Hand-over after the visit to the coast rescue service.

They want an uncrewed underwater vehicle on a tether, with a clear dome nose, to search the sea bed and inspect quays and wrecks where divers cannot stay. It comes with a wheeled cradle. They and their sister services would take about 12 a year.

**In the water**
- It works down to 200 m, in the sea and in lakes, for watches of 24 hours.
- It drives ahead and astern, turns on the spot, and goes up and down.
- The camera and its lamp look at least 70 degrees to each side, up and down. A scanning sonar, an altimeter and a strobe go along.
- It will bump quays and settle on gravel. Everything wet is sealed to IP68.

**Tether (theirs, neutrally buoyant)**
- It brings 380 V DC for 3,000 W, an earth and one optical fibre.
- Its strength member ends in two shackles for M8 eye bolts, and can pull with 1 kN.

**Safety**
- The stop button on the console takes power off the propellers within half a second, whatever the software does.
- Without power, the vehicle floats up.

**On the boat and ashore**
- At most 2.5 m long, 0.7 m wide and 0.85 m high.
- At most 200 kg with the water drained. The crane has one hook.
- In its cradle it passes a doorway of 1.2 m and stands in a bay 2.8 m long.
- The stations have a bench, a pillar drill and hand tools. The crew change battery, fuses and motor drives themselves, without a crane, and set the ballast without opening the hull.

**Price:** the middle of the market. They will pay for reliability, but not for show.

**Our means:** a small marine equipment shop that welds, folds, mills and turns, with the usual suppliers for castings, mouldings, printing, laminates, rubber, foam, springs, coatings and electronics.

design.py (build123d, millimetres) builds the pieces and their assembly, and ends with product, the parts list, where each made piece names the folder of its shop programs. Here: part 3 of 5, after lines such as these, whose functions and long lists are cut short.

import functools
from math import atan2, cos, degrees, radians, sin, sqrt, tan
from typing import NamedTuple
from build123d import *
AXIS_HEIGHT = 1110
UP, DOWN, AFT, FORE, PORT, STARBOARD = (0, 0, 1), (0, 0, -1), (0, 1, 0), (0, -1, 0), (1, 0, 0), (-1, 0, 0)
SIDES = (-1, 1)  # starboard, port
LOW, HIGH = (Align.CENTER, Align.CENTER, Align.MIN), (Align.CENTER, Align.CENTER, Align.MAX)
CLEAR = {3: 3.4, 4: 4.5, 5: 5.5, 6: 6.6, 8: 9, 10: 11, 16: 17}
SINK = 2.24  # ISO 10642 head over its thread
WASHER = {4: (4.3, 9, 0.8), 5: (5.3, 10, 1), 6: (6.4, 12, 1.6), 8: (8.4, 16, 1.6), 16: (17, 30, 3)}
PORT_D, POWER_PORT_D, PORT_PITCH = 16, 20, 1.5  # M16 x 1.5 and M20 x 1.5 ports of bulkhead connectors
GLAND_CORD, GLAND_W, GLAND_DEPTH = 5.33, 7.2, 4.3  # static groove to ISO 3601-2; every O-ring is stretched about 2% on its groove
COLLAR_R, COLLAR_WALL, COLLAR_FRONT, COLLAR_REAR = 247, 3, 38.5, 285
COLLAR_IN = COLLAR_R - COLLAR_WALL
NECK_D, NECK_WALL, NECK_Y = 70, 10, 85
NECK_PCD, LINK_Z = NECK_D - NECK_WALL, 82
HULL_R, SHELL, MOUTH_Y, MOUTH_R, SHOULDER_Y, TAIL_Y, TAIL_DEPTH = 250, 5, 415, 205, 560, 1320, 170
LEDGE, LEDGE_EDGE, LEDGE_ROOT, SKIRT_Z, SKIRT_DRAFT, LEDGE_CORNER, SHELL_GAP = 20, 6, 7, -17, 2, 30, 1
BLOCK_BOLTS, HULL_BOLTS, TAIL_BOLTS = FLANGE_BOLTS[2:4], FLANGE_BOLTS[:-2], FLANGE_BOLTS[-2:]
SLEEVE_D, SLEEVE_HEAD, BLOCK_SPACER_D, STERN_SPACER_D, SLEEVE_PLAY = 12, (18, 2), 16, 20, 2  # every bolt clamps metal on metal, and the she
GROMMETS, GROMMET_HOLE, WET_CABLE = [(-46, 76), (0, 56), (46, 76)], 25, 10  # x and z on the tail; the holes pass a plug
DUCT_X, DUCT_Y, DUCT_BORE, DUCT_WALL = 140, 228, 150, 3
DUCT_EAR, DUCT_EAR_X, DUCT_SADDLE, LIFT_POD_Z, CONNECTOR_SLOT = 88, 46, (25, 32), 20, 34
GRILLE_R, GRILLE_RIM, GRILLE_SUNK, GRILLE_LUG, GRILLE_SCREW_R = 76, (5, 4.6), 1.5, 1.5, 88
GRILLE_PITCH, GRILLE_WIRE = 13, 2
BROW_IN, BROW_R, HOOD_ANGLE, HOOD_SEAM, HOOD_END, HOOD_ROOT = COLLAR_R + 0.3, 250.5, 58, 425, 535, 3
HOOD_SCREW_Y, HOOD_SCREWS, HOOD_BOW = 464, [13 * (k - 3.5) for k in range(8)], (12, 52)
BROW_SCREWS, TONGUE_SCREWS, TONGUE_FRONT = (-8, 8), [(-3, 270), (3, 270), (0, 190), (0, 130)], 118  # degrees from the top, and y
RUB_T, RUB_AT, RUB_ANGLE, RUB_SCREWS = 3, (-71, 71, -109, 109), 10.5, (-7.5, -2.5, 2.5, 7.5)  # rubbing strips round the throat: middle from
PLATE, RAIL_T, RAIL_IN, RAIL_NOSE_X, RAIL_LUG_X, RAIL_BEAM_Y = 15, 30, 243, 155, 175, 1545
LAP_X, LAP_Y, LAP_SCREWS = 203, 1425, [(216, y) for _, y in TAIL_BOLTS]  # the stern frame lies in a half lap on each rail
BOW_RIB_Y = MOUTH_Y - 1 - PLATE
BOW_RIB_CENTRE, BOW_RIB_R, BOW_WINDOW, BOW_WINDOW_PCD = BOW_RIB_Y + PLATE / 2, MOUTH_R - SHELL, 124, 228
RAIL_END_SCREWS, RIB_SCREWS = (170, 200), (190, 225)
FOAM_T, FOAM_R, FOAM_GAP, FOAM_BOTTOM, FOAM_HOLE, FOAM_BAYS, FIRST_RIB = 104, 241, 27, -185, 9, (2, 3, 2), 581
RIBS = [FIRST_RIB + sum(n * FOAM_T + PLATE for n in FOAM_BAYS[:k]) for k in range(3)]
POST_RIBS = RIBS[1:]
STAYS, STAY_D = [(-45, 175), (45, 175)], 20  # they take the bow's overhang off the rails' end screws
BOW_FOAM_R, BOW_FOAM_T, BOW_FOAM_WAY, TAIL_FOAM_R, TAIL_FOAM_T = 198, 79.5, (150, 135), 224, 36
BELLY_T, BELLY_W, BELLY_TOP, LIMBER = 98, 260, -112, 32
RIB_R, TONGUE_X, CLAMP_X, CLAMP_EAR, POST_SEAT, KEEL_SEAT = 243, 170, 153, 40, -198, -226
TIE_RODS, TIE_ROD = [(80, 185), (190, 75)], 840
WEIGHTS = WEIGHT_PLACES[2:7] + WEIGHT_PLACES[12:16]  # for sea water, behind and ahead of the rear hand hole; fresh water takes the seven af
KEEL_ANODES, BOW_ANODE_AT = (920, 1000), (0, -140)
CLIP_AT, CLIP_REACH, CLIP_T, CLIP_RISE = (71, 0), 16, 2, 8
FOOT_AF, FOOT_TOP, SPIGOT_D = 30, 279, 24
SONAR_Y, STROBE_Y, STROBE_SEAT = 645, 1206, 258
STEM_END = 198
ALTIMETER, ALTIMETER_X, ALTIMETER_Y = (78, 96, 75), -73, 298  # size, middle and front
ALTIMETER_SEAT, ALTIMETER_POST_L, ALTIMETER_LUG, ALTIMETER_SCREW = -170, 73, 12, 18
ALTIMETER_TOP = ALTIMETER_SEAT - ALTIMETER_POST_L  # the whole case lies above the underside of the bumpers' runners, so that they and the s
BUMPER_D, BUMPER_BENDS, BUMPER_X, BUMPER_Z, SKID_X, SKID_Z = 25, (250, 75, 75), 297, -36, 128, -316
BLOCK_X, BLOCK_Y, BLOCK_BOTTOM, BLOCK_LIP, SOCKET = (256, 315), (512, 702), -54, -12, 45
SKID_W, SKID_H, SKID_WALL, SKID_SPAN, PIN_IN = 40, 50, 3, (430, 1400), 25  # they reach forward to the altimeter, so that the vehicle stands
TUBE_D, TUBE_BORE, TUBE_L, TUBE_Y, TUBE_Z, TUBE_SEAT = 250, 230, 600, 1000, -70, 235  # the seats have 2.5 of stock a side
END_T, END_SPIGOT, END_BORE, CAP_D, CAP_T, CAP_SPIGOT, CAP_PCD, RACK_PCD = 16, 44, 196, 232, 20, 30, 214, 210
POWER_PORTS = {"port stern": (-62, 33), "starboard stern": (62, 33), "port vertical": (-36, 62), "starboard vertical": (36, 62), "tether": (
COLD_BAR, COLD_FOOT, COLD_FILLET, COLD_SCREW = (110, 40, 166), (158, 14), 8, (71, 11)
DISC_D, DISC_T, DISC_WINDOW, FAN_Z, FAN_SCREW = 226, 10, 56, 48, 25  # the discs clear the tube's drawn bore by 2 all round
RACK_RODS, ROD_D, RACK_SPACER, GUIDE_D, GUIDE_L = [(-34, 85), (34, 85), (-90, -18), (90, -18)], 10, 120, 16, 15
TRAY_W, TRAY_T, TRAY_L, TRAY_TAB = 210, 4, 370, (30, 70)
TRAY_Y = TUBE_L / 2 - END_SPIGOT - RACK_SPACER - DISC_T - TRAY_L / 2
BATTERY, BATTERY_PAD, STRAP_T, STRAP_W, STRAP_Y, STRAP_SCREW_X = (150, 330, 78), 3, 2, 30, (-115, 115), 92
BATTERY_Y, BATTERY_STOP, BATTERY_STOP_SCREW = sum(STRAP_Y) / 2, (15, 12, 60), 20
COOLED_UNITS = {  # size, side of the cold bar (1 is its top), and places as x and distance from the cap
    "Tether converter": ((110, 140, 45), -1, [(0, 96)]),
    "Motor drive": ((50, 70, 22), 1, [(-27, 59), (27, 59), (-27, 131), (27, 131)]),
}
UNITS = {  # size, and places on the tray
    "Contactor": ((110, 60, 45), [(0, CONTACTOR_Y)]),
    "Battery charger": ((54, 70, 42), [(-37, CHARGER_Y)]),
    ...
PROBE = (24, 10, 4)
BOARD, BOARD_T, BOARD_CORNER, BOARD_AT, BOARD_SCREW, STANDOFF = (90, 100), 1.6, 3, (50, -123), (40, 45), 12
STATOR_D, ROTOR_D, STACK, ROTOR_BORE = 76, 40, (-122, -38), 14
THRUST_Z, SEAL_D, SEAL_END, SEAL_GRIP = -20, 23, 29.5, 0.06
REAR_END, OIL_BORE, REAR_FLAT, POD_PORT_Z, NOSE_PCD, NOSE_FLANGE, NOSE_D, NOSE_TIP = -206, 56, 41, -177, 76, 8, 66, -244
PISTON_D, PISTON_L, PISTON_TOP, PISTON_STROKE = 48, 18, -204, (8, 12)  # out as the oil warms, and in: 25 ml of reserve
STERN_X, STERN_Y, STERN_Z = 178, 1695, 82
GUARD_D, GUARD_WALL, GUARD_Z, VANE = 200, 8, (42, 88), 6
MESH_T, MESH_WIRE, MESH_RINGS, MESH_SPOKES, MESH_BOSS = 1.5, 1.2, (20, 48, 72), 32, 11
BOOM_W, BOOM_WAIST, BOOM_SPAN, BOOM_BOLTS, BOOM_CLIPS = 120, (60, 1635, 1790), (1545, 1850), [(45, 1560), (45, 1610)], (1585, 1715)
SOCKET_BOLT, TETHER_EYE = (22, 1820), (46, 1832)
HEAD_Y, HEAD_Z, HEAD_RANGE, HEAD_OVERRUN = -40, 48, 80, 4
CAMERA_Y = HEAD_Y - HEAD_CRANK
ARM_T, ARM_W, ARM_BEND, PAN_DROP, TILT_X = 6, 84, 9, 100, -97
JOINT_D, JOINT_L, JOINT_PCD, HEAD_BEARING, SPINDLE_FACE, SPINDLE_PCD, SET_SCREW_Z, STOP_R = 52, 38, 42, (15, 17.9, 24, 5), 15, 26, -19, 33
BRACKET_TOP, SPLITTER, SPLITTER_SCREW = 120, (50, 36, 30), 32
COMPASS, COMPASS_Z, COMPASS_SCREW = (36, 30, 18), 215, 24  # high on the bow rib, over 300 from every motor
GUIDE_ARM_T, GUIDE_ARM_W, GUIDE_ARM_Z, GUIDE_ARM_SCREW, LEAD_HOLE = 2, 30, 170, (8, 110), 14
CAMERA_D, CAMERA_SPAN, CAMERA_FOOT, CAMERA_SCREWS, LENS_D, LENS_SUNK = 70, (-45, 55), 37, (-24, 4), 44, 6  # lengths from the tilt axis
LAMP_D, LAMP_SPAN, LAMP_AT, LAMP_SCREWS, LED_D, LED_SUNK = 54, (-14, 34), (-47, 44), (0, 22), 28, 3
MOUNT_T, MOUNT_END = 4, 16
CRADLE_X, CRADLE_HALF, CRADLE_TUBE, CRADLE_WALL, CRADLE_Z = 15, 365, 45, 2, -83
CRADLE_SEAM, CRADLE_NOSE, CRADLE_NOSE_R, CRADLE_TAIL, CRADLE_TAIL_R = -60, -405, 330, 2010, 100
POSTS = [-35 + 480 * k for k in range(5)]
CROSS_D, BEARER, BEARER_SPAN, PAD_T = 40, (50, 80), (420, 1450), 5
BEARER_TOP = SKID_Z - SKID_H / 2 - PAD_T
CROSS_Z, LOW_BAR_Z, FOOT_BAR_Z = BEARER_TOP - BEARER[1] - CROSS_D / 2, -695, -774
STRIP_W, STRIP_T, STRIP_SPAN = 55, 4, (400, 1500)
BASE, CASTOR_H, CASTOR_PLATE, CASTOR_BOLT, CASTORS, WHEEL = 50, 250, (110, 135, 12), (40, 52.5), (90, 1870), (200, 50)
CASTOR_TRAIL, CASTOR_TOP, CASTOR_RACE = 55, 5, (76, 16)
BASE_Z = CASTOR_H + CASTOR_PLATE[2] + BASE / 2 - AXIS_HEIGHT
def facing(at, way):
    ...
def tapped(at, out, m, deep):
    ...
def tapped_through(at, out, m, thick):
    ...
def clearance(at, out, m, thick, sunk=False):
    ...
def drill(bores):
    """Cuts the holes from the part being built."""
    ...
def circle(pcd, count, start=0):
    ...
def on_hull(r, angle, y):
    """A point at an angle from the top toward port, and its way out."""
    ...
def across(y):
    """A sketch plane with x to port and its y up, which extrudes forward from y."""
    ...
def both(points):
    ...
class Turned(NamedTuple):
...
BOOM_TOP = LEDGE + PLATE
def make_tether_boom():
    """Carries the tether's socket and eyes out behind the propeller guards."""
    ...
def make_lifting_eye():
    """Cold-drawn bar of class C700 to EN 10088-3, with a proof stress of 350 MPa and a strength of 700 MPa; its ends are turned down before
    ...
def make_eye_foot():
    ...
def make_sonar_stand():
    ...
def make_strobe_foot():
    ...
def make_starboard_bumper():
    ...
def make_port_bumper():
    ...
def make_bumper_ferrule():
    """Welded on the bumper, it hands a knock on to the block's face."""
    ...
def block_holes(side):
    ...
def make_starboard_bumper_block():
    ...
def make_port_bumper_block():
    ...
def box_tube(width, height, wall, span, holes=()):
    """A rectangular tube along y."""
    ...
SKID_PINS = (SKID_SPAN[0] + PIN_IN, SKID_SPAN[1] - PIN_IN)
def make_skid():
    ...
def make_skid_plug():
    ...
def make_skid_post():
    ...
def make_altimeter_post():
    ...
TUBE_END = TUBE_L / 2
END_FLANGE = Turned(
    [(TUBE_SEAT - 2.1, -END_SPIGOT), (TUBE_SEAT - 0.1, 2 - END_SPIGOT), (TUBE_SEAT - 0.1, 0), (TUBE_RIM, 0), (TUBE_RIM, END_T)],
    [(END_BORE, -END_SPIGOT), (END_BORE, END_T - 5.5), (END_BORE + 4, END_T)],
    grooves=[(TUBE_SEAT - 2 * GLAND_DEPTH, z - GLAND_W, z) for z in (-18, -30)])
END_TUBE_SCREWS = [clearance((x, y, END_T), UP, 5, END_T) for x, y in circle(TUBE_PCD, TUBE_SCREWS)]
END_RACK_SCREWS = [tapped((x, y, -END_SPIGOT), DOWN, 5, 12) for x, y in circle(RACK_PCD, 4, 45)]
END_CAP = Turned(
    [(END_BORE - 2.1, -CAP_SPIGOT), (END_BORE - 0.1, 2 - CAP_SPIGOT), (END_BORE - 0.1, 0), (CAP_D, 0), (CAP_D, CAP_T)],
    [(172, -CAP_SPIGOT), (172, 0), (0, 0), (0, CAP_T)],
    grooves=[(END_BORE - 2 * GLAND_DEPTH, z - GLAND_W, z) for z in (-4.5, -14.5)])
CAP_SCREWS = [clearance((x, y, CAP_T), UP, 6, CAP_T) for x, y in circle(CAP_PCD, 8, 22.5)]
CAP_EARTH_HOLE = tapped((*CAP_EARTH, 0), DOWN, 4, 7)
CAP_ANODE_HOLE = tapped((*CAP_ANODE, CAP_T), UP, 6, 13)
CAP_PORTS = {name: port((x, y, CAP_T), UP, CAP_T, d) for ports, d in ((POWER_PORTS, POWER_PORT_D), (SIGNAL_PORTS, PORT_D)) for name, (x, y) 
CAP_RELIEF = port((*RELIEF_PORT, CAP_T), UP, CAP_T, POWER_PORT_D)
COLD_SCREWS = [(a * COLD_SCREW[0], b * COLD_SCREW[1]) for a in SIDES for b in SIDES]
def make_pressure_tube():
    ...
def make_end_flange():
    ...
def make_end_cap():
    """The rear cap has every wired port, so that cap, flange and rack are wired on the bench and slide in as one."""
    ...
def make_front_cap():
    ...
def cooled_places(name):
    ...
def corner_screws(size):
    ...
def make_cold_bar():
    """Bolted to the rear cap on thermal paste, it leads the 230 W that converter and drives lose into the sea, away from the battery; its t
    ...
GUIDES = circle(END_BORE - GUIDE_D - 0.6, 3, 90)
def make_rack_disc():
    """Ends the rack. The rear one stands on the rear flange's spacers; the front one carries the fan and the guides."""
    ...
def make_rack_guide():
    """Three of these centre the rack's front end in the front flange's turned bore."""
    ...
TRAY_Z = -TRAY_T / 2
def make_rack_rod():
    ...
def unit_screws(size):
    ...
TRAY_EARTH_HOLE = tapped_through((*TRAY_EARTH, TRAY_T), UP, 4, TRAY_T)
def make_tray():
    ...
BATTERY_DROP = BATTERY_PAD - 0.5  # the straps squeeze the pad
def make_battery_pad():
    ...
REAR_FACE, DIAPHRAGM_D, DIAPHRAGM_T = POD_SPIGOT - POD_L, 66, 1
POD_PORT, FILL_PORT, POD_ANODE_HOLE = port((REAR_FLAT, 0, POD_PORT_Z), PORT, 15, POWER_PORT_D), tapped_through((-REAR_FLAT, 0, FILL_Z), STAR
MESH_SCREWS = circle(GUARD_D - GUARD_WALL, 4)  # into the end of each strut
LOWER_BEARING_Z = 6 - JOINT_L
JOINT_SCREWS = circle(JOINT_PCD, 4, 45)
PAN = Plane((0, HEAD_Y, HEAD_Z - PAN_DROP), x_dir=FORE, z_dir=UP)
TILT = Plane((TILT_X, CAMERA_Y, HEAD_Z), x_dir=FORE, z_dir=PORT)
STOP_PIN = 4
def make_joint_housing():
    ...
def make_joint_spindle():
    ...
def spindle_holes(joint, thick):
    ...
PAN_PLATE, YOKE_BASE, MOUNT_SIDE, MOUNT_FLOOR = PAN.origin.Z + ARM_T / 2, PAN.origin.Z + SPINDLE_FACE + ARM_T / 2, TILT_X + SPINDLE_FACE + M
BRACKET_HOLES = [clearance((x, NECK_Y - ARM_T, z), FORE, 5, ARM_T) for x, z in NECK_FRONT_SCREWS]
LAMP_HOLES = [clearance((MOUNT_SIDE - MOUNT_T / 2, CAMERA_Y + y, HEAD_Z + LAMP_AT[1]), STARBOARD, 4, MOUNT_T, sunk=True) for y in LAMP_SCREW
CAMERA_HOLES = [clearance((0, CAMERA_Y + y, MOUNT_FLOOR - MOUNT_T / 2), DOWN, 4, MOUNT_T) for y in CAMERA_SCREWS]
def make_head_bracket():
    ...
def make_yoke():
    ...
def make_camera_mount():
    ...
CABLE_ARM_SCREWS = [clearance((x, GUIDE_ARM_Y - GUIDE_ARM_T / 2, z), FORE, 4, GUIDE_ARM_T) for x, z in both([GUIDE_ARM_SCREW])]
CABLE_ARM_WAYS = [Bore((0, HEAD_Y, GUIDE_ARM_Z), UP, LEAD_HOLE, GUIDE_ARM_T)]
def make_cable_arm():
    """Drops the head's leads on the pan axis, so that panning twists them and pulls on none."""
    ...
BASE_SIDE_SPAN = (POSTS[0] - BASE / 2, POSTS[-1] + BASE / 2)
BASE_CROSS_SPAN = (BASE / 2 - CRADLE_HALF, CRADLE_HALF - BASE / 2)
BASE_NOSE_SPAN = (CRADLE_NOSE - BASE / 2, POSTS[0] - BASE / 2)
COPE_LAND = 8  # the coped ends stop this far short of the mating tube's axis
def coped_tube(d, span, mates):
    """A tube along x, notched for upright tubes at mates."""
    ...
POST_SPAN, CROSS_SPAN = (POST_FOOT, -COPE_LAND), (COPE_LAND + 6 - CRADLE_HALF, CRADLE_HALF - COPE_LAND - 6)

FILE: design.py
def make_cradle_cross_bar():
    return coped_tube(CROSS_D, CROSS_SPAN, [-CRADLE_HALF, CRADLE_HALF])


FOOT_BAR_SPAN, UPRIGHT_SPAN = (COPE_LAND - CRADLE_HALF, CRADLE_HALF - COPE_LAND), (COPE_LAND, BEARER_TOP - BEARER[1] - FOOT_BAR_Z)


def make_cradle_foot_bar():
    return coped_tube(CRADLE_TUBE, FOOT_BAR_SPAN, [-CRADLE_HALF, CRADLE_HALF])


def make_cradle_upright():
    """Stands on the foot bar, and carries a bearer under the vehicle's centre of gravity."""
    return coped_tube(CRADLE_TUBE, UPRIGHT_SPAN, [0])


def make_cradle_side_beam():
    return box_tube(BASE, BASE, CRADLE_WALL, BASE_SIDE_SPAN)


def make_cradle_cross_beam():
    return box_tube(BASE, BASE, CRADLE_WALL, BASE_CROSS_SPAN)


def make_cradle_nose_beam():
    return box_tube(BASE, BASE, CRADLE_WALL, BASE_NOSE_SPAN)


def make_cradle_bearer():
    return box_tube(*BEARER, CRADLE_WALL, BEARER_SPAN)


def make_cradle_pad():
    with BuildPart() as pad:
        with BuildSketch():
            RectangleRounded(BEARER[0] - 8, BEARER_SPAN[1] - BEARER_SPAN[0] - 20, 5)
        extrude(amount=PAD_T)
    return pad.part


def make_cradle_strip():
    """A flat bar inside each top rail, with slots for lashing straps."""
    with BuildPart() as strip:
        with BuildSketch(Plane.XY.offset(-STRIP_T / 2)):
            Rectangle(STRIP_W, STRIP_SPAN[1] - STRIP_SPAN[0])
            with GridLocations(0, 260, 1, 4):
                SlotOverall(50, 12, rotation=90, mode=Mode.SUBTRACT)
        extrude(amount=STRIP_T)
    return strip.part


CASTOR_BOLTS = [(a * CASTOR_BOLT[0], b * CASTOR_BOLT[1]) for a in SIDES for b in SIDES]
CASTOR_HOLES = [tapped_through((x, y, 0), DOWN, 10, CASTOR_PLATE[2]) for x, y in CASTOR_BOLTS]


def make_cradle_castor_plate():
    with BuildPart() as plate:
        with BuildSketch():
            RectangleRounded(*CASTOR_PLATE[:2], 10)
        extrude(amount=CASTOR_PLATE[2])
        drill(CASTOR_HOLES)
    return plate.part


# ---------------------------------------------------------------- bought parts
def stack(*steps, bore=0):
    """A round part from its outline as (diameter, z), low end first."""
    return turned_part(Turned(list(steps), [(bore, steps[0][1]), (bore, steps[-1][1])] if bore else (), edge=0))


def ring(bore, d, width):
    return stack((d, 0), (d, width), bore=bore)


def keyed(steps, key, top, deep):
    with BuildPart() as screw:
        add(stack(*steps))
        with BuildSketch(Plane.XY.offset(top)):
            RegularPolygon(key / 2, 6, major_radius=False)
        extrude(amount=-deep, mode=Mode.SUBTRACT)
    return screw.part


def shank(m, length):
    return [(0.8 * m, -length), (m, 0.1 * m - length)]


def make_cap_screw(m, length):
    head, key = {3: (5.5, 2.5), 4: (7, 3), 5: (8.5, 4), 6: (10, 5), 8: (13, 6)}[m]
    return keyed([*shank(m, length), (m, 0), (head, 0), (head, 0.9 * m), (0.9 * head, m)], key, m, 0.55 * m)


def make_button_screw(m, length):
    head, key = {3: (5.7, 2), 4: (7.6, 2.5), 5: (9.5, 3), 8: (14, 5)}[m]
    return keyed([*shank(m, length), (m, 0), (head, 0), (head, 0.08 * m), (0.8 * m, 0.55 * m, 0.6 * head)], key, 0.55 * m, 0.33 * m)


def make_sunk_screw(m, length):
    return keyed([*shank(m, length), (m, (1 - SINK) * m / 2), (SINK * m, 0)], {3: 2, 4: 2.5, 5: 3, 8: 5}[m], 0, 0.4 * m)


def make_set_screw(m, length):
    return keyed([*shank(m, length), (m, 0)], m / 2, 0, 0.4 * m)


def make_tapping_screw(d, length):
    with BuildPart() as screw:
        add(stack((0.2 * d, -length), (d, 0.8 * d - length), (d, 0), (1.9 * d, 0), (1.9 * d, 0.45 * d), (1.25 * d, 0.8 * d)))
        with Locations((0, 0, 0.8 * d)), PolarLocations(0, 2, angular_range=180):
            Box(d, 0.2 * d, 0.4 * d, align=HIGH, mode=Mode.SUBTRACT)
    return screw.part


def hexagon(af, low, high):
    with BuildPart() as part:
        with BuildSketch(Plane.XY.offset(low)):
            RegularPolygon(af / 2, 6, major_radius=False)
        extrude(amount=high - low)
        add(stack((af, low), (1.17 * af, low + 0.06 * af), (1.17 * af, high - 0.06 * af), (af, high)), mode=Mode.INTERSECT)
    return part.part


def make_hex_bolt(m, length):
    af, head = {8: (13, 5.3), 10: (16, 6.4)}[m]
    return hexagon(af, 0, head) + stack(*shank(m, length), (m, 0))


def make_lock_nut(m):
    af, body, height = {4: (7, 3.2, 5), 6: (10, 5.2, 7), 8: (13, 6.8, 9.2), 16: (24, 14.8, 19.6)}[m]
    return hexagon(af, 0, body) + stack((0.94 * af, body), (0.8 * af, height)) - Cylinder(m / 2, 3 * height)


def make_washer(m):
    return ring(*WASHER[m])


def make_sleeve():
    return stack((SLEEVE_D, -SHELL), (SLEEVE_D, 0), (SLEEVE_HEAD[0], 0), SLEEVE_HEAD, bore=WASHER[8][0])


def make_insert(m, length):
    return stack((m + 1, -length), (m + 1, 0), bore=m)


def make_dowel(d, length):
    return stack((0.8 * d, 0), (d, 0.1 * d), (d, length - 0.1 * d), (0.8 * d, length))


def make_o_ring(bore, cord):
    return Torus((bore + cord) / 2, cord / 2)


def make_circlip(bore, d, thick, taper=0):
    with BuildPart() as clip:
        with BuildSketch():
            Circle(d / 2)
            with Locations((taper, 0)):
                Circle(bore / 2, mode=Mode.SUBTRACT)
            Rectangle(d, 3, align=(Align.MIN, Align.CENTER), mode=Mode.SUBTRACT)
        extrude(amount=thick)
    return clip.part

def make_stator():
    return stack((68, STACK[0] - 10), (68, STACK[0]), (STATOR_D, STACK[0]), (STATOR_D, STACK[1]), (68, STACK[1]), (68, STACK[1] + 10), bore=ROTOR_D + 1)


def make_diaphragm():
    """At mid-stroke; its fold rolls between piston and nose."""
    fold, r, t = REAR_END - 7, (OIL_BORE - PISTON_D) / 4, DIAPHRAGM_T
    sea = [(PISTON_D, PISTON_TOP), (PISTON_D, fold), (PISTON_D + 2 * r, fold - r, r), (OIL_BORE, fold, r), (OIL_BORE, REAR_END), (DIAPHRAGM_D, REAR_END)]
    oil = [(DIAPHRAGM_D, REAR_END + 2), (OIL_BORE - 2 * t, REAR_END + 2), (OIL_BORE - 2 * t, fold), (PISTON_D + 2 * r, fold - r + t, t - r), (PISTON_D + 2 * t, fold, t - r), (PISTON_D + 2 * t, PISTON_TOP + t)]
    return stack(*sea, *oil)


STEM, CONNECTOR_L, POWER_CONNECTOR_L, PLUG_L, PLUG_NOSE = 12, 40, 55, 16, (10, 6)


def make_port_fitting(d, length, thread=PORT_D):
    """A connector, sensor or valve for a threaded port, with an O-ring under its hexagon."""
    return hexagon({PORT_D: 22, POWER_PORT_D: 27}[thread], 0, 8) + stack((thread, -STEM), (thread, 0.5), (d, 0.5), (d, length - 6), (0.6 * d, length))


def make_motor_connector():
    return make_port_fitting(24, POWER_CONNECTOR_L, POWER_PORT_D) - Pos(0, 0, -STEM) * Cylinder(PLUG_NOSE[0] / 2, PLUG_NOSE[1] + 0.5, align=LOW)


def make_motor_plug():
    return stack((13, -STEM - PLUG_L), (13, -STEM), (PLUG_NOSE[0] + SEAL_GRIP, -STEM), (PLUG_NOSE[0] + SEAL_GRIP, PLUG_NOSE[1] - STEM))


def make_fill_valve():
    return hexagon(10, 0, 4) + stack(*shank(6, 8), (6, 0.5), (8, 0.5), (8, 9), (6, 10))


def make_anode(d, thick, m):
    return stack((d, 0), (d, thick - 6), (d - 6, thick), bore=CLEAR[m])


def make_rack_spacer():
    return hexagon(10, 0, RACK_SPACER) + stack(*shank(5, 10), (5, 0)) - Pos(0, 0, RACK_SPACER) * Cylinder(2.5, 13, align=HIGH)


def make_cooled_unit(size):
    """A cased module that is cooled through its base, with a through hole at each corner."""
    with BuildPart() as unit:
        Box(*size, align=LOW)
        fillet(unit.edges().filter_by(Axis.Z), 3)
        drill([clearance((x, y, size[2]), UP, 4, size[2]) for x, y in corner_screws(size)])
    return unit.part


def make_unit(size):
    """A cased module with cooling ribs, screwed on from below."""
    with BuildPart() as unit:
        Box(*size, align=LOW)
        with Locations((0, 0, size[2])), GridLocations(8, 0, int(size[0] / 8) - 1, 1):
            Box(4, size[1], 4, align=HIGH, mode=Mode.SUBTRACT)
        drill([tapped((x, y, 0), DOWN, 4, 8) for x, y in unit_screws(size)])
    return unit.part


def make_battery():
    with BuildPart() as battery:
        Box(*BATTERY, align=HIGH)
        fillet(battery.edges().filter_by(Axis.Y), 4)
    return battery.part


def make_fan():
    with BuildPart() as fan:
        with BuildSketch():
            RectangleRounded(60, 60, 4)
            Circle(28, mode=Mode.SUBTRACT)
            Circle(13)
            with PolarLocations(20, 7):
                Rectangle(18, 5)
            with GridLocations(2 * FAN_SCREW, 2 * FAN_SCREW, 2, 2):
                Circle(CLEAR[4] / 2, mode=Mode.SUBTRACT)
        extrude(amount=25)
    return fan.part


def make_lugged(size, spread, m, lug):
    """A small box with a screw lug at each side."""
    with BuildPart() as part:
        Box(*size, align=LOW)
        with BuildSketch():
            SlotCenterToCenter(2 * spread, 2.4 * m)
        extrude(amount=lug)
        drill([clearance((s * spread, 0, lug), UP, m, lug) for s in SIDES])
    return part.part


def make_tether_socket():
    return make_lugged((26, 56, 34), SOCKET_BOLT[0], 8, 5) + facing((0, 28, 19), AFT) * stack((24, 0), (24, 16), bore=16)


TETHER_EYE_SHANK = 30


def make_tether_eye():
    return stack(*shank(8, TETHER_EYE_SHANK), (8, 0), (20, 0), (20, 6), (12, 10)) + Pos(0, 0, 22) * Rot(0, 90, 0) * Torus(14, 4)


def make_grille():
    """Crimped wire in a plain weave, bound in a rim with four lugs."""
    width, thick = GRILLE_RIM
    lines = [(k, (k + 0.5) * GRILLE_PITCH) for k in range(-6, 6)]
    with BuildPart() as grille:
        with BuildSketch(Plane.XY.offset(-GRILLE_SUNK)):
            Circle(GRILLE_R + width)
            Circle(GRILLE_R, mode=Mode.SUBTRACT)
        extrude(amount=thick)
        with BuildSketch():
            with PolarLocations(GRILLE_SCREW_R - 3.5, len(GRILLE_SCREWS)):
                SlotCenterToCenter(7, 7)
            with Locations(*GRILLE_SCREWS):
                Circle(1.2, mode=Mode.SUBTRACT)
        extrude(amount=GRILLE_LUG)
        wires = []
        for row, y in lines:
            end, middle = sqrt((GRILLE_R + width / 2)**2 - y**2), thick / 2 - GRILLE_SUNK
            crimps = [(x, y, middle + (-1)**(row + k) * 0.52 * GRILLE_WIRE) for k, x in lines if x**2 + y**2 < (GRILLE_R - GRILLE_WIRE)**2]
            path = Wire.make_polygon([(-end, y, middle), *crimps, (end, y, middle)], close=False)
            wires.append(Solid.sweep(Face(Wire.make_circle(GRILLE_WIRE / 2, Plane(path @ 0, z_dir=path % 0))), path, transition=Transition.RIGHT))
        add([Rot(0, 0, a) * wire for a in (45, 135) for wire in wires])
    return grille.part


def make_wire_guard():
    """Spokes and rings of fine wire, welded to a flat rim."""
    inner, outer = MESH_RINGS[0] - MESH_WIRE, GUARD_D / 2 - GUARD_WALL
    with BuildPart() as guard:
        with BuildSketch():
            Circle(GUARD_D / 2)
            Circle(outer, mode=Mode.SUBTRACT)
            with Locations(*MESH_SCREWS):
                Circle(CLEAR[4] / 2, mode=Mode.SUBTRACT)
        extrude(amount=MESH_T)
        with Locations((0, 0, MESH_T / 2)), PolarLocations(inner, MESH_SPOKES, start_angle=180 / MESH_SPOKES):
            Cylinder(MESH_WIRE / 2, outer - inner + 1, rotation=(0, 90, 0), align=LOW)
        with Locations((0, 0, MESH_T)):
            for r in MESH_RINGS:
                Torus(r, 0.7 * MESH_WIRE)
    return guard.part


def make_altimeter():
    """A potted case with its transducer's face below, and a lug aft."""
    with BuildPart() as case:
        with Locations((ALTIMETER_X, ALTIMETER_Y + ALTIMETER[1] / 2, ALTIMETER_TOP)):
            Box(*ALTIMETER, align=HIGH)
        fillet(case.edges().filter_by(Axis.Z), 8)
        fillet(case.faces().sort_by(Axis.Z)[0].edges(), 4)
        with BuildSketch(case.faces().sort_by(Axis.Z)[0]):
            Circle(ALTIMETER[0] / 2 - 9)
        extrude(amount=-2, mode=Mode.SUBTRACT)
        with BuildSketch(Plane.XY.offset(ALTIMETER_TOP)):
            with Locations((ALTIMETER_X, BOW_RIB_CENTRE + SPIGOT_D / 2)):
                RectangleRounded(2 * ALTIMETER_SCREW + SPIGOT_D, 2 * SPIGOT_D, 8, align=(Align.CENTER, Align.MAX))
        extrude(amount=-ALTIMETER_LUG)
        drill([clearance((x, y, ALTIMETER_TOP), UP, 8, ALTIMETER_LUG) for x, y in ALTIMETER_POSTS])
    return case.part


def make_grommet(hole, wall, bore):
    return stack((hole - 1, -wall - 3), (hole + 2, -wall), (hole, -wall), (hole, 0), (hole + 6, 0), (hole + 6, 2), bore=bore)


def make_cable_clip():
    with BuildPart() as clip:
        with BuildSketch(across(6)):
            with Locations((-6, 0)):
                Rectangle(CLIP_REACH + 6, CLIP_T, align=Align.MIN)
            with Locations((CLIP_REACH, CLIP_RISE)):
                Circle(CLIP_RISE - 0.5)
                Circle(WET_CABLE / 2 + 0.1, mode=Mode.SUBTRACT)
        extrude(amount=12)
        drill([clearance((0, 0, CLIP_T), UP, 5, CLIP_T)])
    return clip.part


SERVO_FLANGE, SERVO_END = -JOINT_L - 4, -JOINT_L - 56


def make_servo_case():
    with BuildPart() as case:
        add(stack((32, SERVO_END), (32, SERVO_FLANGE), (JOINT_D, SERVO_FLANGE), (JOINT_D, -JOINT_L), (HEAD_BEARING[2] - 0.07, -JOINT_L), (HEAD_BEARING[2] - 0.07, 2 - JOINT_L)))
        drill([clearance((x, y, -JOINT_L), UP, 4, 4) for x, y in JOINT_SCREWS])
        with Locations((0, 0, 2 - JOINT_L)):
            Cylinder(3.05, 10, align=HIGH, mode=Mode.SUBTRACT)
    return case.part


def make_servo_output():
    return stack((5.98, -8 - JOINT_L), (5.98, SET_SCREW_Z + 5)) - Pos(4.5, 0, SET_SCREW_Z) * Box(4, 8, 16)


CAMERA_THREADS = [tapped((0, y, -CAMERA_FOOT), DOWN, 4, 8) for y in CAMERA_SCREWS]
LAMP_FOOT = LAMP_AT[0] - MOUNT_SIDE - MOUNT_T / 2
LAMP_THREADS = [tapped((-LAMP_FOOT, y, 0), STARBOARD, 4, 10) for y in LAMP_SCREWS]


def can(d, span, window, sunk, grooves):
    """A round pressure case along y, with a window sunk in its front."""
    front, rear = span
    return RING * turned_part(Turned([(d, front), (d, rear)], [(window + 2 * sunk, front), (window, front + sunk), (0, front + sunk), (0, rear)], [(d - 4, y, y + 2) for y in grooves], edge=2))


def make_camera():
    with BuildPart() as camera:
        add(can(CAMERA_D, CAMERA_SPAN, LENS_D, LENS_SUNK, (CAMERA_SPAN[0] + 10, CAMERA_SPAN[1] - 12)))
        with Locations((0, sum(CAMERA_SCREWS) / 2, -CAMERA_FOOT)):
            Box(24, 42, 10, align=LOW)
        drill(CAMERA_THREADS)
    return camera.part


def make_camera_lens():
    return stack((LENS_D, 0), (LENS_D, 1), (4, LENS_SUNK - 1, 65))


def make_lamp():
    with BuildPart() as lamp:
        add(can(LAMP_D, LAMP_SPAN, LED_D, LED_SUNK, range(LAMP_SPAN[0] + 18, LAMP_SPAN[1] - 14, 6)))
        with Locations((-LAMP_FOOT, sum(LAMP_SCREWS) / 2, 0)):
            Box(12, 36, 16, align=(Align.MIN, Align.CENTER, Align.CENTER))
        drill(LAMP_THREADS)
    return lamp.part


def make_lamp_emitter():
    return stack((LED_D, 0), (LED_D, 1), (4, LED_SUNK, 50))


def make_sonar():
    with BuildPart() as sonar:
        add(stack((16, STEM_END), (16, FOOT_TOP), (44, FOOT_TOP), (50, FOOT_TOP + 26), (50, FOOT_TOP + 45), (40, FOOT_TOP + 50, 5)))
        with Locations((0, 0, FOOT_TOP + 28)), PolarLocations(27, 12, start_angle=15):
            Cylinder(3.5, 25, align=LOW, mode=Mode.SUBTRACT)  # flutes of the boot
    return sonar.part


def make_strobe():
    return stack((16, STEM_END), (16, STROBE_SEAT), (56, STROBE_SEAT), (56, STROBE_SEAT + 10), (20, STROBE_SEAT + 10), (20, 322), (30, 326), (30, 336), (6, 348, 14))


def make_strobe_dome():
    return turned_part(Turned([(52, STROBE_SEAT + 10), (52, 330), (0, 356, 26)], [(44, STROBE_SEAT + 10), (44, 330), (0, 352, 22)], edge=0))


def make_tube_cap(width, height):
    with BuildPart() as cap:
        with BuildSketch():
            RectangleRounded(width, height, 2 * CRADLE_WALL)
        extrude(amount=5)
        chamfer(cap.faces().sort_by(Axis.Z)[-1].edges(), 2)
        with BuildSketch():
            RectangleRounded(width - 2 * CRADLE_WALL + SEAL_GRIP, height - 2 * CRADLE_WALL + SEAL_GRIP, CRADLE_WALL)
            Rectangle(width - 10, height - 10, mode=Mode.SUBTRACT)
        extrude(amount=-15)
    return cap.part


WHEEL_AT = (0, -CASTOR_TRAIL, WHEEL[0] / 2 - CASTOR_H)


def make_castor_top():
    with BuildPart() as top:
        with BuildSketch():
            RectangleRounded(*CASTOR_PLATE[:2], 10)
            with Locations(*CASTOR_BOLTS):
                Circle(CLEAR[10] / 2, mode=Mode.SUBTRACT)
        extrude(amount=-CASTOR_TOP)
        Cylinder(CASTOR_RACE[0] / 2, CASTOR_RACE[1] - 0.2, align=HIGH)
    return top.part


def make_castor_fork():
    """It swivels on its race and trails the wheel; the brake's pedal stands out over the tyre."""
    _, y, z = WHEEL_AT
    crown, half = -CASTOR_RACE[1] - 8, WHEEL[1] / 2 + 1
    with BuildPart() as fork:
        with BuildSketch(Plane.YZ) as cheek:
            Polygon((y - 22, z - 20), (y + 14, z - 20), (42, crown - 24), (42, crown), (y - 10, crown), align=None)
            fillet(cheek.vertices().group_by(Axis.Y)[0], 14)
        extrude(amount=half + 4, both=True)
        with Locations((0, 0, crown - 5)):
            Box(2 * half, WHEEL[0], WHEEL[0], align=HIGH, mode=Mode.SUBTRACT)
        with Locations((0, 0, -CASTOR_RACE[1])):
            Cylinder(CASTOR_RACE[0] / 2, 10, align=HIGH)
        with Locations(Pos(0, y - 5, crown - 3) * Rot(15, 0, 0)):
            Box(WHEEL[1] - 6, 60, 3, align=(Align.CENTER, Align.MAX, Align.CENTER))
        with Locations(WHEEL_AT):
            Cylinder(10, WHEEL[1] + 20, rotation=(0, 90, 0))
    return fork.part


def make_castor_wheel():
    d, half = WHEEL[0], WHEEL[1] / 2
    dish = [(44, half), (52, half - 12), (d - 66, half - 12), (d - 56, half)]
    return stack(*[(x, -z) for x, z in dish], (d - 30, -half), (d, 15 - half, 15), (d, half - 15), (d - 30, half, 15), *dish[::-1], bore=20.2)


# ---------------------------------------------------------------- places
HULL, RING, HERE = Pos(0, 0, AXIS_HEIGHT), Rot(-90, 0, 0), [Location()]
PODS = ([Location(Plane((s * STERN_X, STERN_Y, STERN_Z), x_dir=(-s, 0, 0), z_dir=AFT)) for s in SIDES]
        + [Location(Plane((s * DUCT_X, DUCT_Y, LIFT_POD_Z), x_dir=FORE, z_dir=UP)) for s in SIDES])
STERN_PODS, JOINTS, MOUTHS = PODS[:2], [Location(PAN), Location(TILT)], [Location(mouth(s)) for s in SIDES]
BANDS = [RING * Rot(0, 0, a) for a in (180, 0)]
DUCT_EARS = [facing((s * DUCT_EAR_X, DUCT_Y + e * DUCT_EAR, 0), (s, 0, 0)) for s in SIDES for e in SIDES]
CAMERA_PLACE, SPLITTER_PLACE = Pos(0, CAMERA_Y, HEAD_Z), Location(Plane((0, NECK_Y, LINK_Z), x_dir=PORT, z_dir=AFT))
LAMP_PLACE = CAMERA_PLACE * Pos(LAMP_AT[0], 0, LAMP_AT[1])
TUBE = Pos(0, TUBE_Y, TUBE_Z)
ENDS = [TUBE * Location(Plane((0, s * TUBE_END, 0), x_dir=(-s, 0, 0), z_dir=(0, s, 0))) for s in SIDES]
CAPS = [end * Pos(0, 0, END_T) for end in ENDS]
DISCS = [TUBE * Location(Plane((0, TRAY_Y + s * TRAY_L / 2, 0), x_dir=(-s, 0, 0), z_dir=(0, s, 0))) for s in SIDES]
TRAY = TUBE * Pos(0, TRAY_Y, TRAY_Z)
BOARD_PLACE = TRAY * Pos(*BOARD_AT, STANDOFF)
RIB_PLACES, SKIDS = [Pos(0, y, 0) for y in RIBS], [Pos(s * SKID_X, 0, SKID_Z) for s in SIDES]
NACELLES = [Pos(s * STERN_X, STERN_Y, STERN_Z) * RING for s in SIDES]
RUBS = [Pos(0, BOW_RIB_CENTRE, 0) * Rot(0, a, 0) for a in RUB_AT]
FOAM_SLICES = [y + PLATE / 2 + (k + 0.5) * FOAM_T for y, n in zip(RIBS, FOAM_BAYS) for k in range(n)]
BELLY_SLICES = [y + (PLATE + n * FOAM_T) / 2 + (k - (n - 1) / 2) * BELLY_T for y, n in zip(RIBS, FOAM_BAYS) for k in range(n)]
FOAM_ENDS = (RIBS[0] - PLATE / 2, FOAM_SLICES[-1] + FOAM_T / 2 + TAIL_FOAM_T)
NUTTED = both([p for p in HULL_BOLTS if p not in BLOCK_BOLTS]) + both(TAIL_BOLTS)
ANODES = [facing((BOW_ANODE_AT[0], BOW_RIB_Y, BOW_ANODE_AT[1]), FORE), *[b.seat() for b in KEEL_ANODE_HOLES], *[cap * CAP_ANODE_HOLE.seat() for cap in CAPS]]  # each on a bare seat
CLIPS = [*[Location(Plane((s * CLIP_AT[0], BOW_RIB_Y, CLIP_AT[1]), x_dir=(-s, 0, 0), z_dir=FORE)) for s in SIDES], *[Pos(-CLIP_REACH, y, BOOM_TOP) for y in BOOM_CLIPS]]
PROBE_R = DISC_D / 2 - PROBE[1] / 2 - 1  # 3 over the floor at each end of the tube
PROBES = [frame * Pos(0, -PROBE_R, z) * Rot(0, 180, 0) for frame, z in ((DISCS[0], 0), (ENDS[1], -END_SPIGOT))]
EARTHS = [CAPS[1] * CAP_EARTH_HOLE.seat(), TRAY * TRAY_EARTH_HOLE.seat()]
MOTOR_PORTS = [pod * POD_PORT.seat() for pod in PODS] + [CAPS[1] * CAP_PORTS[name].seat() for name in POWER_PORTS if name != "tether"]
CRADLE = Pos(CRADLE_X, 0, 0)
CROSS_BARS = [*[(y, CROSS_Z) for y in POSTS[3:]], (POSTS[-1], LOW_BAR_Z)]
BEARERS = [Pos(s * SKID_X, 0, BEARER_TOP - BEARER[1] / 2) for s in SIDES]
SIDE_BEAMS, NOSE_BEAM = [CRADLE * Pos(s * CRADLE_HALF, 0, BASE_Z) for s in SIDES], CRADLE * Pos(0, 0, BASE_Z)
CASTOR_PLACES = [CRADLE * Pos(s * CRADLE_HALF, y, CASTOR_H - AXIS_HEIGHT) for y in CASTORS for s in SIDES]
POST_PLACES = [CRADLE * Location(Plane((s * CRADLE_HALF, y, CRADLE_Z), x_dir=UP, z_dir=AFT)) for y in POSTS for s in SIDES] + [CRADLE * Location(Plane((0, CRADLE_NOSE, CRADLE_Z), x_dir=UP, z_dir=PORT))]
placed = {}


def each(frames, spots):
    return [frame * spot for frame in frames for spot in spots]


def at_z(*heights):
    return [Pos(0, 0, z) for z in heights]


def seats(bores, lift=0):
    return [b.seat(lift) for b in bores]


def on_top(points, z):
    return [Pos(x, y, z) for x, y in points]


def under(points, z):
    return [facing((x, y, z), DOWN) for x, y in points]


def ends_of(span):
    return [Location(Plane((0, y, 0), x_dir=PORT, z_dir=way)) for y, way in zip(span, (FORE, AFT))]


def put(name, shape, places=HERE):
    placed[name] = [HULL * place for place in places]
    return [place * shape for place in placed[name]]


def unit_places(name):
    return [TRAY * Pos(x, y, TRAY_T) for x, y in UNITS[name][1]]


def cap_ports(*names):
    return [CAPS[1] * CAP_PORTS[name].seat() for name in names]


def cooled_screws(name):
    size = COOLED_UNITS[name][0]
    return each(CAPS[1:], each(cooled_places(name), on_top(corner_screws(size), size[2])))


def all_of(*names):
    return [f"{name}-{k + 1}" for name in names for k in range(len(placed[name]))]


def share(name, k, parts):
    """The copies that belong to the k-th of several like units."""
    count = len(placed[name]) // parts
    return all_of(name)[k * count:(k + 1) * count]


def world(point):
    return [point[0], point[1], point[2] + AXIS_HEIGHT]


def axis_of(place, sign=1):
    return [round(sign * v, 6) for v in Plane(place).z_dir]


def step(copies, way, travel):
    return [{"put": [copies] if isinstance(copies, str) else copies, "from": list(way), "travel": travel}]


def one_by_one(copies, way, travel):
    return [s for copy in copies for s in step(copy, way, travel)]


def drive_in(copies, travel, sign=1):
    """Steps for copies that each come along their own z; those that come the same way go together."""
    ways = {}
    for copy in all_of(copies) if isinstance(copies, str) else copies:
        name, _, number = copy.rpartition("-")
        ways.setdefault(tuple(axis_of(placed[name][int(number) - 1], sign)), []).append(copy)
    return [s for way, same in ways.items() for s in step(same, way, travel)]


def group(name, first, *steps):
    return [{"group": name, "steps": [{"put": [first]}, *[s for some in steps for s in some]]}]


if __name__ == "__main__":
    assembly = Compound(children=[
        *put("Starboard rail", make_starboard_rail()),  # Starboard rail
        *put("Port rail", make_port_rail()),  # Port rail
        *put("Stern frame", make_stern_frame()),  # Stern frame
        *put("Lap washer", make_washer(8), under(both(LAP_SCREWS), -RAIL_T / 2)),  # Lap washer
        *put("Lap screw, nylon patch", make_cap_screw(8, 30), under(both(LAP_SCREWS), -RAIL_T / 2 - WASHER[8][2])),  # Lap screw, nylon patch
        *put("Bow rib", make_bow_rib()),  # Bow rib
        *put("Rubbing strip", make_rubbing_strip(), RUBS),  # Rubbing strip
        *put("Strip screw, nylon patch", make_button_screw(4, 16), each(RUBS, seats(RUB_HOLES))),  # Strip screw, nylon patch
        *put("Arch rib", make_arch_rib(), RIB_PLACES),  # Arch rib
        *put("Bow stay", make_bow_stay(), [facing((x, RAIL_FRONT, z), AFT) for x, z in STAYS]),  # Bow stay
        *put("Stay front screw", make_cap_screw(8, 30), [facing((x, BOW_RIB_Y, z), FORE) for x, z in STAYS]),  # Stay front screw
        *put("Stay rear screw", make_sunk_screw(8, 30), [facing((x, RIBS[0] + PLATE / 2, z), AFT) for x, z in STAYS]),  # Stay rear screw
        *put("Cable clip", make_cable_clip(), CLIPS),  # Cable clip
        *put("Clip screw", make_button_screw(5, 12), each(CLIPS, at_z(CLIP_T))),  # Clip screw
        *put("Lower rib", make_lower_rib(), RIB_PLACES[1:]),  # Lower rib
        *put("Anchor rib", make_anchor_rib(), RIB_PLACES[:1]),  # Anchor rib
        *put("Tube stay", make_tube_stay(), each(RIB_PLACES[:1], seats(ANCHOR_HOLES, -PLATE - TUBE_STAY_L))),  # Tube stay
        *put("Anchor screw", make_cap_screw(6, 100), each(RIB_PLACES[:1], seats(ANCHOR_HOLES))),  # Anchor screw
        *put("Lifting beam", make_lifting_beam()),  # Lifting beam
        *put("Keel rail", make_keel_rail()),  # Keel rail
        *put("Trim weight", make_trim_weight(), [Pos(0, y, KEEL_TOP) * Rot(0, 0, 90) for y in WEIGHTS]),  # Trim weight
        *put("Tube liner", make_tube_liner(), [Pos(0, y, TUBE_Z) * Rot(0, a, 0) for a in (0, 180) for y in RIBS[1:]]),  # Tube liner
        *put("Foam block", make_foam_block(), [Pos(0, y, 0) * Rot(0, 0, a) * Rot(90, 0, 0) for a in (180, 0) for y in FOAM_SLICES]),  # Foam block
        *put("Tail foam", make_tail_foam(), [Pos(0, FOAM_ENDS[1] - TAIL_FOAM_T / 2, 0) * Rot(0, 0, a) * Rot(90, 0, 0) for a in (180, 0)]),  # Tail foam
        *put("Bow foam", make_bow_foam(), [Pos(0, RAIL_FRONT + STAY_L - (k + 0.5) * BOW_FOAM_T, 0) * Rot(90, 0, 0) for k in range(2)]),  # Bow foam
        *put("Belly foam", make_belly_foam(), [Pos(0, y, 0) * Rot(90, 0, 0) for y in BELLY_SLICES]),  # Belly foam
        *put("Tie rod", stack(*shank(8, TIE_ROD), (8, 0)), [facing((x, (sum(FOAM_ENDS) + TIE_ROD) / 2, z), AFT) for x, z in both(TIE_RODS)]),  # Tie rod
        *put("Foam washer", ring(9, 36, 3), [facing((x, FOAM_ENDS[1], z), AFT) for x, z in both(TIE_RODS)]),  # Foam washer
        *put("Tie rod nut", make_lock_nut(8), [facing((x, y, z), way) for y, way in ((FOAM_ENDS[0], FORE), (FOAM_ENDS[1] + 3, AFT)) for x, z in both(TIE_RODS)]),  # Tie rod nut
        *put("Anode", make_anode(36, 14, 6), ANODES),  # Anode
        *put("Anode screw", make_cap_screw(6, 25), each(ANODES, at_z(14))),  # Anode screw
        *put("Bow rib screw", make_cap_screw(8, 30), [facing((s * x, BOW_RIB_Y, 0), FORE) for s in SIDES for x in RAIL_END_SCREWS]),  # Bow rib screw
        *put("Arch screw", make_cap_screw(8, 50), under(both([(x, y) for y in RIBS for x in RIB_SCREWS]), -RAIL_T / 2)),  # Arch screw
        *put("Clamp screw", make_cap_screw(8, 60), under(both([(CLAMP_X, y) for y in RIBS]), TUBE_Z - CLAMP_EAR)),  # Clamp screw
        *put("Beam screw", make_sunk_screw(8, 40), seats(BEAM_SCREWS)),  # Beam screw
        *put("Keel screw", make_hex_bolt(8, 120), seats(KEEL_SCREWS)),  # Keel screw
        *put("Weight screw", make_sunk_screw(8, 30), [place for y in WEIGHTS for place in seats(KEEL_WEIGHT_HOLES[y])]),  # Weight screw

        *put("Upper shell", make_upper_shell()),  # Upper shell
        *put("Lower shell", make_lower_shell(), [Rot(0, 180, 0)]),  # Lower shell
        *put("Upper tail cover", make_upper_tail_cover()),  # Upper tail cover
        *put("Lower tail cover", make_lower_tail_cover(), [Rot(0, 180, 0)]),  # Lower tail cover
        *put("Hood bow", make_hood_bow(), [Pos(0, HOOD_SCREW_Y, 0)]),  # Hood bow
        *put("Hood screw", make_button_screw(4, 16), [facing(*on_hull(HULL_R, a, HOOD_SCREW_Y)) for a in HOOD_SCREWS]),  # Hood screw
        *put("Grommet", make_grommet(GROMMET_HOLE, SHELL, WET_CABLE + 1), [facing(*on_tail(x, z)) for x, z in GROMMETS]),  # Grommet
        *put("Flange bolt", make_button_screw(8, 60), on_top(NUTTED, LEDGE + SLEEVE_HEAD[1])),  # Flange bolt
        *put("Block bolt, nylon patch", make_button_screw(8, 55), on_top(both(BLOCK_BOLTS), LEDGE + SLEEVE_HEAD[1])),  # Block bolt, nylon patch
        *put("Upper sleeve", make_sleeve(), on_top(both(BLOCK_BOLTS) + NUTTED, LEDGE)),  # Upper sleeve
        *put("Lower sleeve", make_sleeve(), under(NUTTED, -LEDGE)),  # Lower sleeve
        *put("Block spacer", ring(WASHER[8][0], BLOCK_SPACER_D, SHELL), under(both(BLOCK_BOLTS), -RAIL_T / 2)),  # Block spacer
        *put("Stern spacer", ring(WASHER[8][0], STERN_SPACER_D, SHELL), on_top(both(STERN_BOLTS), RAIL_T / 2)),  # Stern spacer
        *put("Stern washer", make_washer(8), under(both(STERN_BOLTS), -RAIL_T / 2) + under(both([TETHER_EYE]), LEDGE)),  # Stern washer
        *put("Stern nut", make_lock_nut(8), each(under(both(BOOM_BOLTS), -RAIL_T / 2) + under(both([TETHER_EYE]), LEDGE), at_z(WASHER[8][2]))),  # Stern nut
        *put("Flange nut", make_lock_nut(8), under(NUTTED, -LEDGE - SLEEVE_HEAD[1])),  # Flange nut
        *put("Tether boom", make_tether_boom()),  # Tether boom
        *put("Boom bolt", make_cap_screw(8, 65), on_top(both(BOOM_BOLTS), BOOM_TOP)),  # Boom bolt
        *put("Tether socket", make_tether_socket(), [Pos(0, SOCKET_BOLT[1], BOOM_TOP)]),  # Tether socket
        *put("Socket bolt", make_button_screw(8, 20), on_top(both([SOCKET_BOLT]), BOOM_TOP + 5)),  # Socket bolt
        *put("Tether eye", make_tether_eye(), on_top(both([TETHER_EYE]), BOOM_TOP)),  # Tether eye

        *put("Lifting eye", make_lifting_eye()),  # Lifting eye
        *put("Eye foot", make_eye_foot(), [Pos(0, y, 0) for y in EYE_LEGS]),  # Eye foot
        *put("Sonar stand", make_sonar_stand(), [Pos(0, SONAR_Y, 0)]),  # Sonar stand

        *put("Sonar", make_sonar(), [Pos(0, SONAR_Y, 0)]),  # Sonar
        *put("Strobe foot", make_strobe_foot(), [Pos(0, STROBE_Y, 0)]),  # Strobe foot
        *put("Strobe", make_strobe(), [Pos(0, STROBE_Y, 0)]),  # Strobe
        *put("Strobe dome", make_strobe_dome(), [Pos(0, STROBE_Y, 0)]),  # Strobe dome
        *put("Beam washer", make_washer(16), under([(0, y) for y in FITTINGS], BEAM_SEAT)),  # Beam washer
        *put("Beam nut", make_lock_nut(16), under([(0, y) for y in FITTINGS], BEAM_SEAT - WASHER[16][2])),  # Beam nut

        *put("Starboard bumper", make_starboard_bumper()),  # Starboard bumper
        *put("Port bumper", make_port_bumper()),  # Port bumper
        *put("Bumper ferrule", make_bumper_ferrule(), [facing((s * BUMPER_X, BLOCK_Y[0], BUMPER_Z), FORE) for s in SIDES]),  # Bumper ferrule
        *put("Starboard bumper block", make_starboard_bumper_block()),  # Starboard bumper block
        *put("Port bumper block", make_port_bumper_block()),  # Port bumper block
        *put("Bumper screw", make_cap_screw(6, 40), [block_holes(s)[2].seat() for s in SIDES]),  # Bumper screw
        *put("Skid", make_skid(), SKIDS),  # Skid
        *put("Skid post", make_skid_post(), on_top(both([(SKID_X, y) for y in POST_RIBS]), 0) + on_top([(0, y) for y in POST_RIBS], KEEL_SEAT - POST_SEAT)),  # Skid post
        *put("Altimeter post", make_altimeter_post(), on_top(ALTIMETER_POSTS, 0)),  # Altimeter post
        *put("Altimeter", make_altimeter()),  # Altimeter
        *put("Altimeter screw", make_cap_screw(8, 100), under(ALTIMETER_POSTS, ALTIMETER_TOP - ALTIMETER_LUG)),  # Altimeter screw
        *put("Skid screw", make_cap_screw(8, 120), each(SKIDS, under([(0, y) for y in POST_RIBS], SKID_H / 2 - SKID_WALL))),  # Skid screw
        *put("Skid plug", make_skid_plug(), each(SKIDS, ends_of(SKID_SPAN))),  # Skid plug
        *put("Plug screw", make_cap_screw(6, 50), [facing((s * (SKID_X + SKID_W / 2), y, SKID_Z), (s, 0, 0)) for s in SIDES for y in SKID_PINS]),  # Plug screw
        *put("Plug nut", make_lock_nut(6), [facing((s * (SKID_X - SKID_W / 2), y, SKID_Z), (-s, 0, 0)) for s in SIDES for y in SKID_PINS]),  # Plug nut

        *put("Neck", make_neck(), [RING]),  # Neck
        *put("Neck screw", make_cap_screw(5, 30), seats(BOW_RIB_NECK)),  # Neck screw
        *put("Dome ring", make_dome_ring(), [RING]),  # Dome ring
        *put("Dome", make_dome(), [Rot(90, 0, 0)]),  # Dome
        *put("Dome band", make_dome_band(), BANDS),  # Dome band
        *put("Band screw, nylon patch", make_sunk_screw(3, 10), each(BANDS, seats(BAND_HOLES))),  # Band screw, nylon patch
        *put("Collar", make_collar()),  # Collar
        *put("Collar liner", make_collar_liner(), [Rot(0, s * 90, 0) for s in SIDES]),  # Collar liner
        *put("Collar screw, thread lock", make_button_screw(4, 10), [facing(*on_hull(COLLAR_R, a, y)) for a, y in RING_SCREWS + REAR_SCREWS]),  # Collar screw, thread lock
        *put("Starboard duct", make_starboard_duct()),  # Starboard duct
        *put("Port duct", make_port_duct()),  # Port duct
        *put("Duct washer", make_washer(6), DUCT_EARS),  # Duct washer
        *put("Duct screw, thread lock", make_cap_screw(6, 25), each(DUCT_EARS, at_z(WASHER[6][2]))),  # Duct screw, thread lock
        *put("Duct insert", make_insert(4, 8), [facing(*on_hull(COLLAR_IN - 0.2, a, y)) for a, y in REAR_SCREWS]),  # Duct insert
        *put("Brow", make_brow()),  # Brow
        *put("Brow screw, thread lock", make_button_screw(5, 20), [facing(*on_hull(BROW_R, a, BOW_RIB_CENTRE)) for a in BROW_SCREWS]),  # Brow screw, thread lock
        *put("Tongue insert", make_insert(4, 8), [facing(*on_hull(COLLAR_IN - 0.2, a, y)) for a, y in TONGUE_SCREWS]),  # Tongue insert
        *put("Tongue screw", make_button_screw(4, 10), [facing(*on_hull(COLLAR_R, a, y)) for a, y in TONGUE_SCREWS]),  # Tongue screw
        *put("Grille", make_grille(), MOUTHS),  # Grille
        *put("Grille screw", make_tapping_screw(2.2, 6.5), each(MOUTHS, on_top(GRILLE_SCREWS, GRILLE_LUG))),  # Grille screw

        *put("Head bracket", make_head_bracket()),  # Head bracket
        *put("Bracket screw", make_cap_screw(5, 16), seats(BRACKET_HOLES)),  # Bracket screw
        *put("Yoke", make_yoke()),  # Yoke
        *put("Camera mount", make_camera_mount()),  # Camera mount
        *put("Joint housing", make_joint_housing(), JOINTS),  # Joint housing
        *put("Joint spindle", make_joint_spindle(), JOINTS),  # Joint spindle
        *put("Head bearing inner ring", ring(*HEAD_BEARING[:2], HEAD_BEARING[3]), each(JOINTS, at_z(-HEAD_BEARING[3], LOWER_BEARING_Z))),  # Head bearing inner ring
        *put("Head bearing outer ring", ring(HEAD_BEARING[1] + 0.5, *HEAD_BEARING[2:]), each(JOINTS, at_z(-HEAD_BEARING[3], LOWER_BEARING_Z))),  # Head bearing outer ring
        *put("Spindle circlip", make_circlip(14.3, 17.8, 1), each(JOINTS, at_z(LOWER_BEARING_Z - 1))),  # Spindle circlip
        *put("Servo gearmotor", make_servo_case(), JOINTS),  # Servo gearmotor
        *put("Servo output shaft", make_servo_output(), JOINTS),  # Servo output shaft
        *put("Servo screw", make_cap_screw(4, 10), each(JOINTS, under(JOINT_SCREWS, SERVO_FLANGE))),  # Servo screw
        *put("Spindle set screw, thread lock", make_set_screw(4, 4), each(JOINTS, [facing((6.5, 0, SET_SCREW_Z), PORT)])),  # Spindle set screw, thread lock
        *put("Joint screw", make_sunk_screw(4, 12), each(JOINTS, on_top(JOINT_SCREWS, ARM_T))),  # Joint screw
        *put("Spindle screw", make_cap_screw(4, 12), seats(spindle_holes(PAN, ARM_T) + spindle_holes(TILT, MOUNT_T))),  # Spindle screw
        *put("Stop pin", make_dowel(STOP_PIN, 20), each(JOINTS, [Pos(STOP_R, 0, 1)])),  # Stop pin
        *put("Camera", make_camera(), [CAMERA_PLACE]),  # Camera
        *put("Camera lens", make_camera_lens(), [CAMERA_PLACE * facing((0, CAMERA_SPAN[0] + LENS_SUNK, 0), FORE)]),  # Camera lens
        *put("Camera screw", make_cap_screw(4, 10), seats(CAMERA_HOLES)),  # Camera screw
        *put("Lamp", make_lamp(), [LAMP_PLACE]),  # Lamp
        *put("Lamp emitter", make_lamp_emitter(), [LAMP_PLACE * facing((0, LAMP_SPAN[0] + LED_SUNK, 0), FORE)]),  # Lamp emitter
        *put("Lamp screw", make_sunk_screw(4, 12), seats(LAMP_HOLES)),  # Lamp screw
        *put("Compass", make_lugged(COMPASS, COMPASS_SCREW, 4, 3), [COMPASS_PLACE]),  # Compass
        *put("Compass screw", make_cap_screw(4, 10), each([COMPASS_PLACE], on_top(both([(COMPASS_SCREW, 0)]), 3))),  # Compass screw
        *put("Cable splitter", make_lugged(SPLITTER, SPLITTER_SCREW, 4, 3), [SPLITTER_PLACE]),  # Cable splitter
        *put("Splitter screw", make_cap_screw(4, 10), each([SPLITTER_PLACE], on_top(both([(SPLITTER_SCREW, 0)]), 3))),  # Splitter screw
        *put("Cable arm", make_cable_arm()),  # Cable arm
        *put("Cable arm screw", make_cap_screw(4, 10), seats(CABLE_ARM_SCREWS)),  # Cable arm screw
        *put("Lead grommet", make_grommet(LEAD_HOLE, GUIDE_ARM_T, 10), seats(CABLE_ARM_WAYS)),  # Lead grommet

        *put("Pressure tube", make_pressure_tube(), [TUBE * RING]),  # Pressure tube
        *put("Tube screw", make_cap_screw(5, 25), each(ENDS, seats(END_TUBE_SCREWS))),  # Tube screw
        *put("End flange", make_end_flange(), ENDS),  # End flange
        *put("Flange seal", make_o_ring(END_FLANGE.grooves[0][0], GLAND_CORD), each(ENDS, at_z(*[sum(g[1:]) / 2 for g in END_FLANGE.grooves]))),  # Flange seal
        *put("End cap", make_end_cap(), CAPS[1:]),  # End cap
        *put("Front cap", make_front_cap(), CAPS[:1]),  # Front cap
        *put("Cap seal", make_o_ring(END_CAP.grooves[0][0], GLAND_CORD), each(CAPS, at_z(*[sum(g[1:]) / 2 for g in END_CAP.grooves]))),  # Cap seal
        *put("Cap screw", make_cap_screw(6, 30), each(CAPS, seats(CAP_SCREWS))),  # Cap screw
        *put("Connector", make_port_fitting(19, CONNECTOR_L), cap_ports("dome", "sonar", "strobe")),  # Connector
        *put("Motor connector", make_motor_connector(), MOTOR_PORTS),  # Motor connector
        *put("Tether connector", make_port_fitting(24, POWER_CONNECTOR_L, POWER_PORT_D), cap_ports("tether")),  # Tether connector
        *put("Depth sensor", make_port_fitting(18, 24), cap_ports("depth")),  # Depth sensor
        *put("Vacuum port", make_port_fitting(17, 20), cap_ports("vacuum")),  # Vacuum port
        *put("Relief valve", make_port_fitting(24, 26, POWER_PORT_D), [CAPS[0] * CAP_RELIEF.seat()]),  # Relief valve
        *put("Leak probe", Box(*PROBE, align=LOW), PROBES),  # Leak probe
        *put("Cold bar", make_cold_bar(), CAPS[1:]),  # Cold bar
        *put("Cold bar screw, thread lock", make_cap_screw(6, 25), each(CAPS[1:], under(COLD_SCREWS, -COLD_FOOT[1]))),  # Cold bar screw, thread lock
        *put("Rack spacer", make_rack_spacer(), each(ENDS[1:], seats(END_RACK_SCREWS))),  # Rack spacer
        *put("Rack disc", make_rack_disc(), DISCS),  # Rack disc
        *put("Disc screw", make_cap_screw(5, 20), each(DISCS[1:], under(circle(RACK_PCD, 4, 45), 0))),  # Disc screw
        *put("Rack guide", make_rack_guide(), each(DISCS[:1], on_top(GUIDES, DISC_T))),  # Rack guide
        *put("Guide screw, thread lock", make_cap_screw(5, 25), each(DISCS[:1], on_top(GUIDES, DISC_T + GUIDE_L))),  # Guide screw, thread lock
        *put("Rack rod", make_rack_rod(), [TUBE * Pos(x, TRAY_Y, z) * RING for x, z in RACK_RODS]),  # Rack rod
        *put("Rod screw", make_cap_screw(6, 20), each(DISCS, on_top(RACK_RODS, DISC_T))),  # Rod screw
        *put("Tray", make_tray(), [TRAY]),  # Tray
        *put("Battery pad", make_battery_pad(), [TRAY * Pos(0, BATTERY_Y, -BATTERY_PAD)]),  # Battery pad
        *put("Battery", make_battery(), [TRAY * Pos(0, BATTERY_Y, -BATTERY_DROP)]),  # Battery
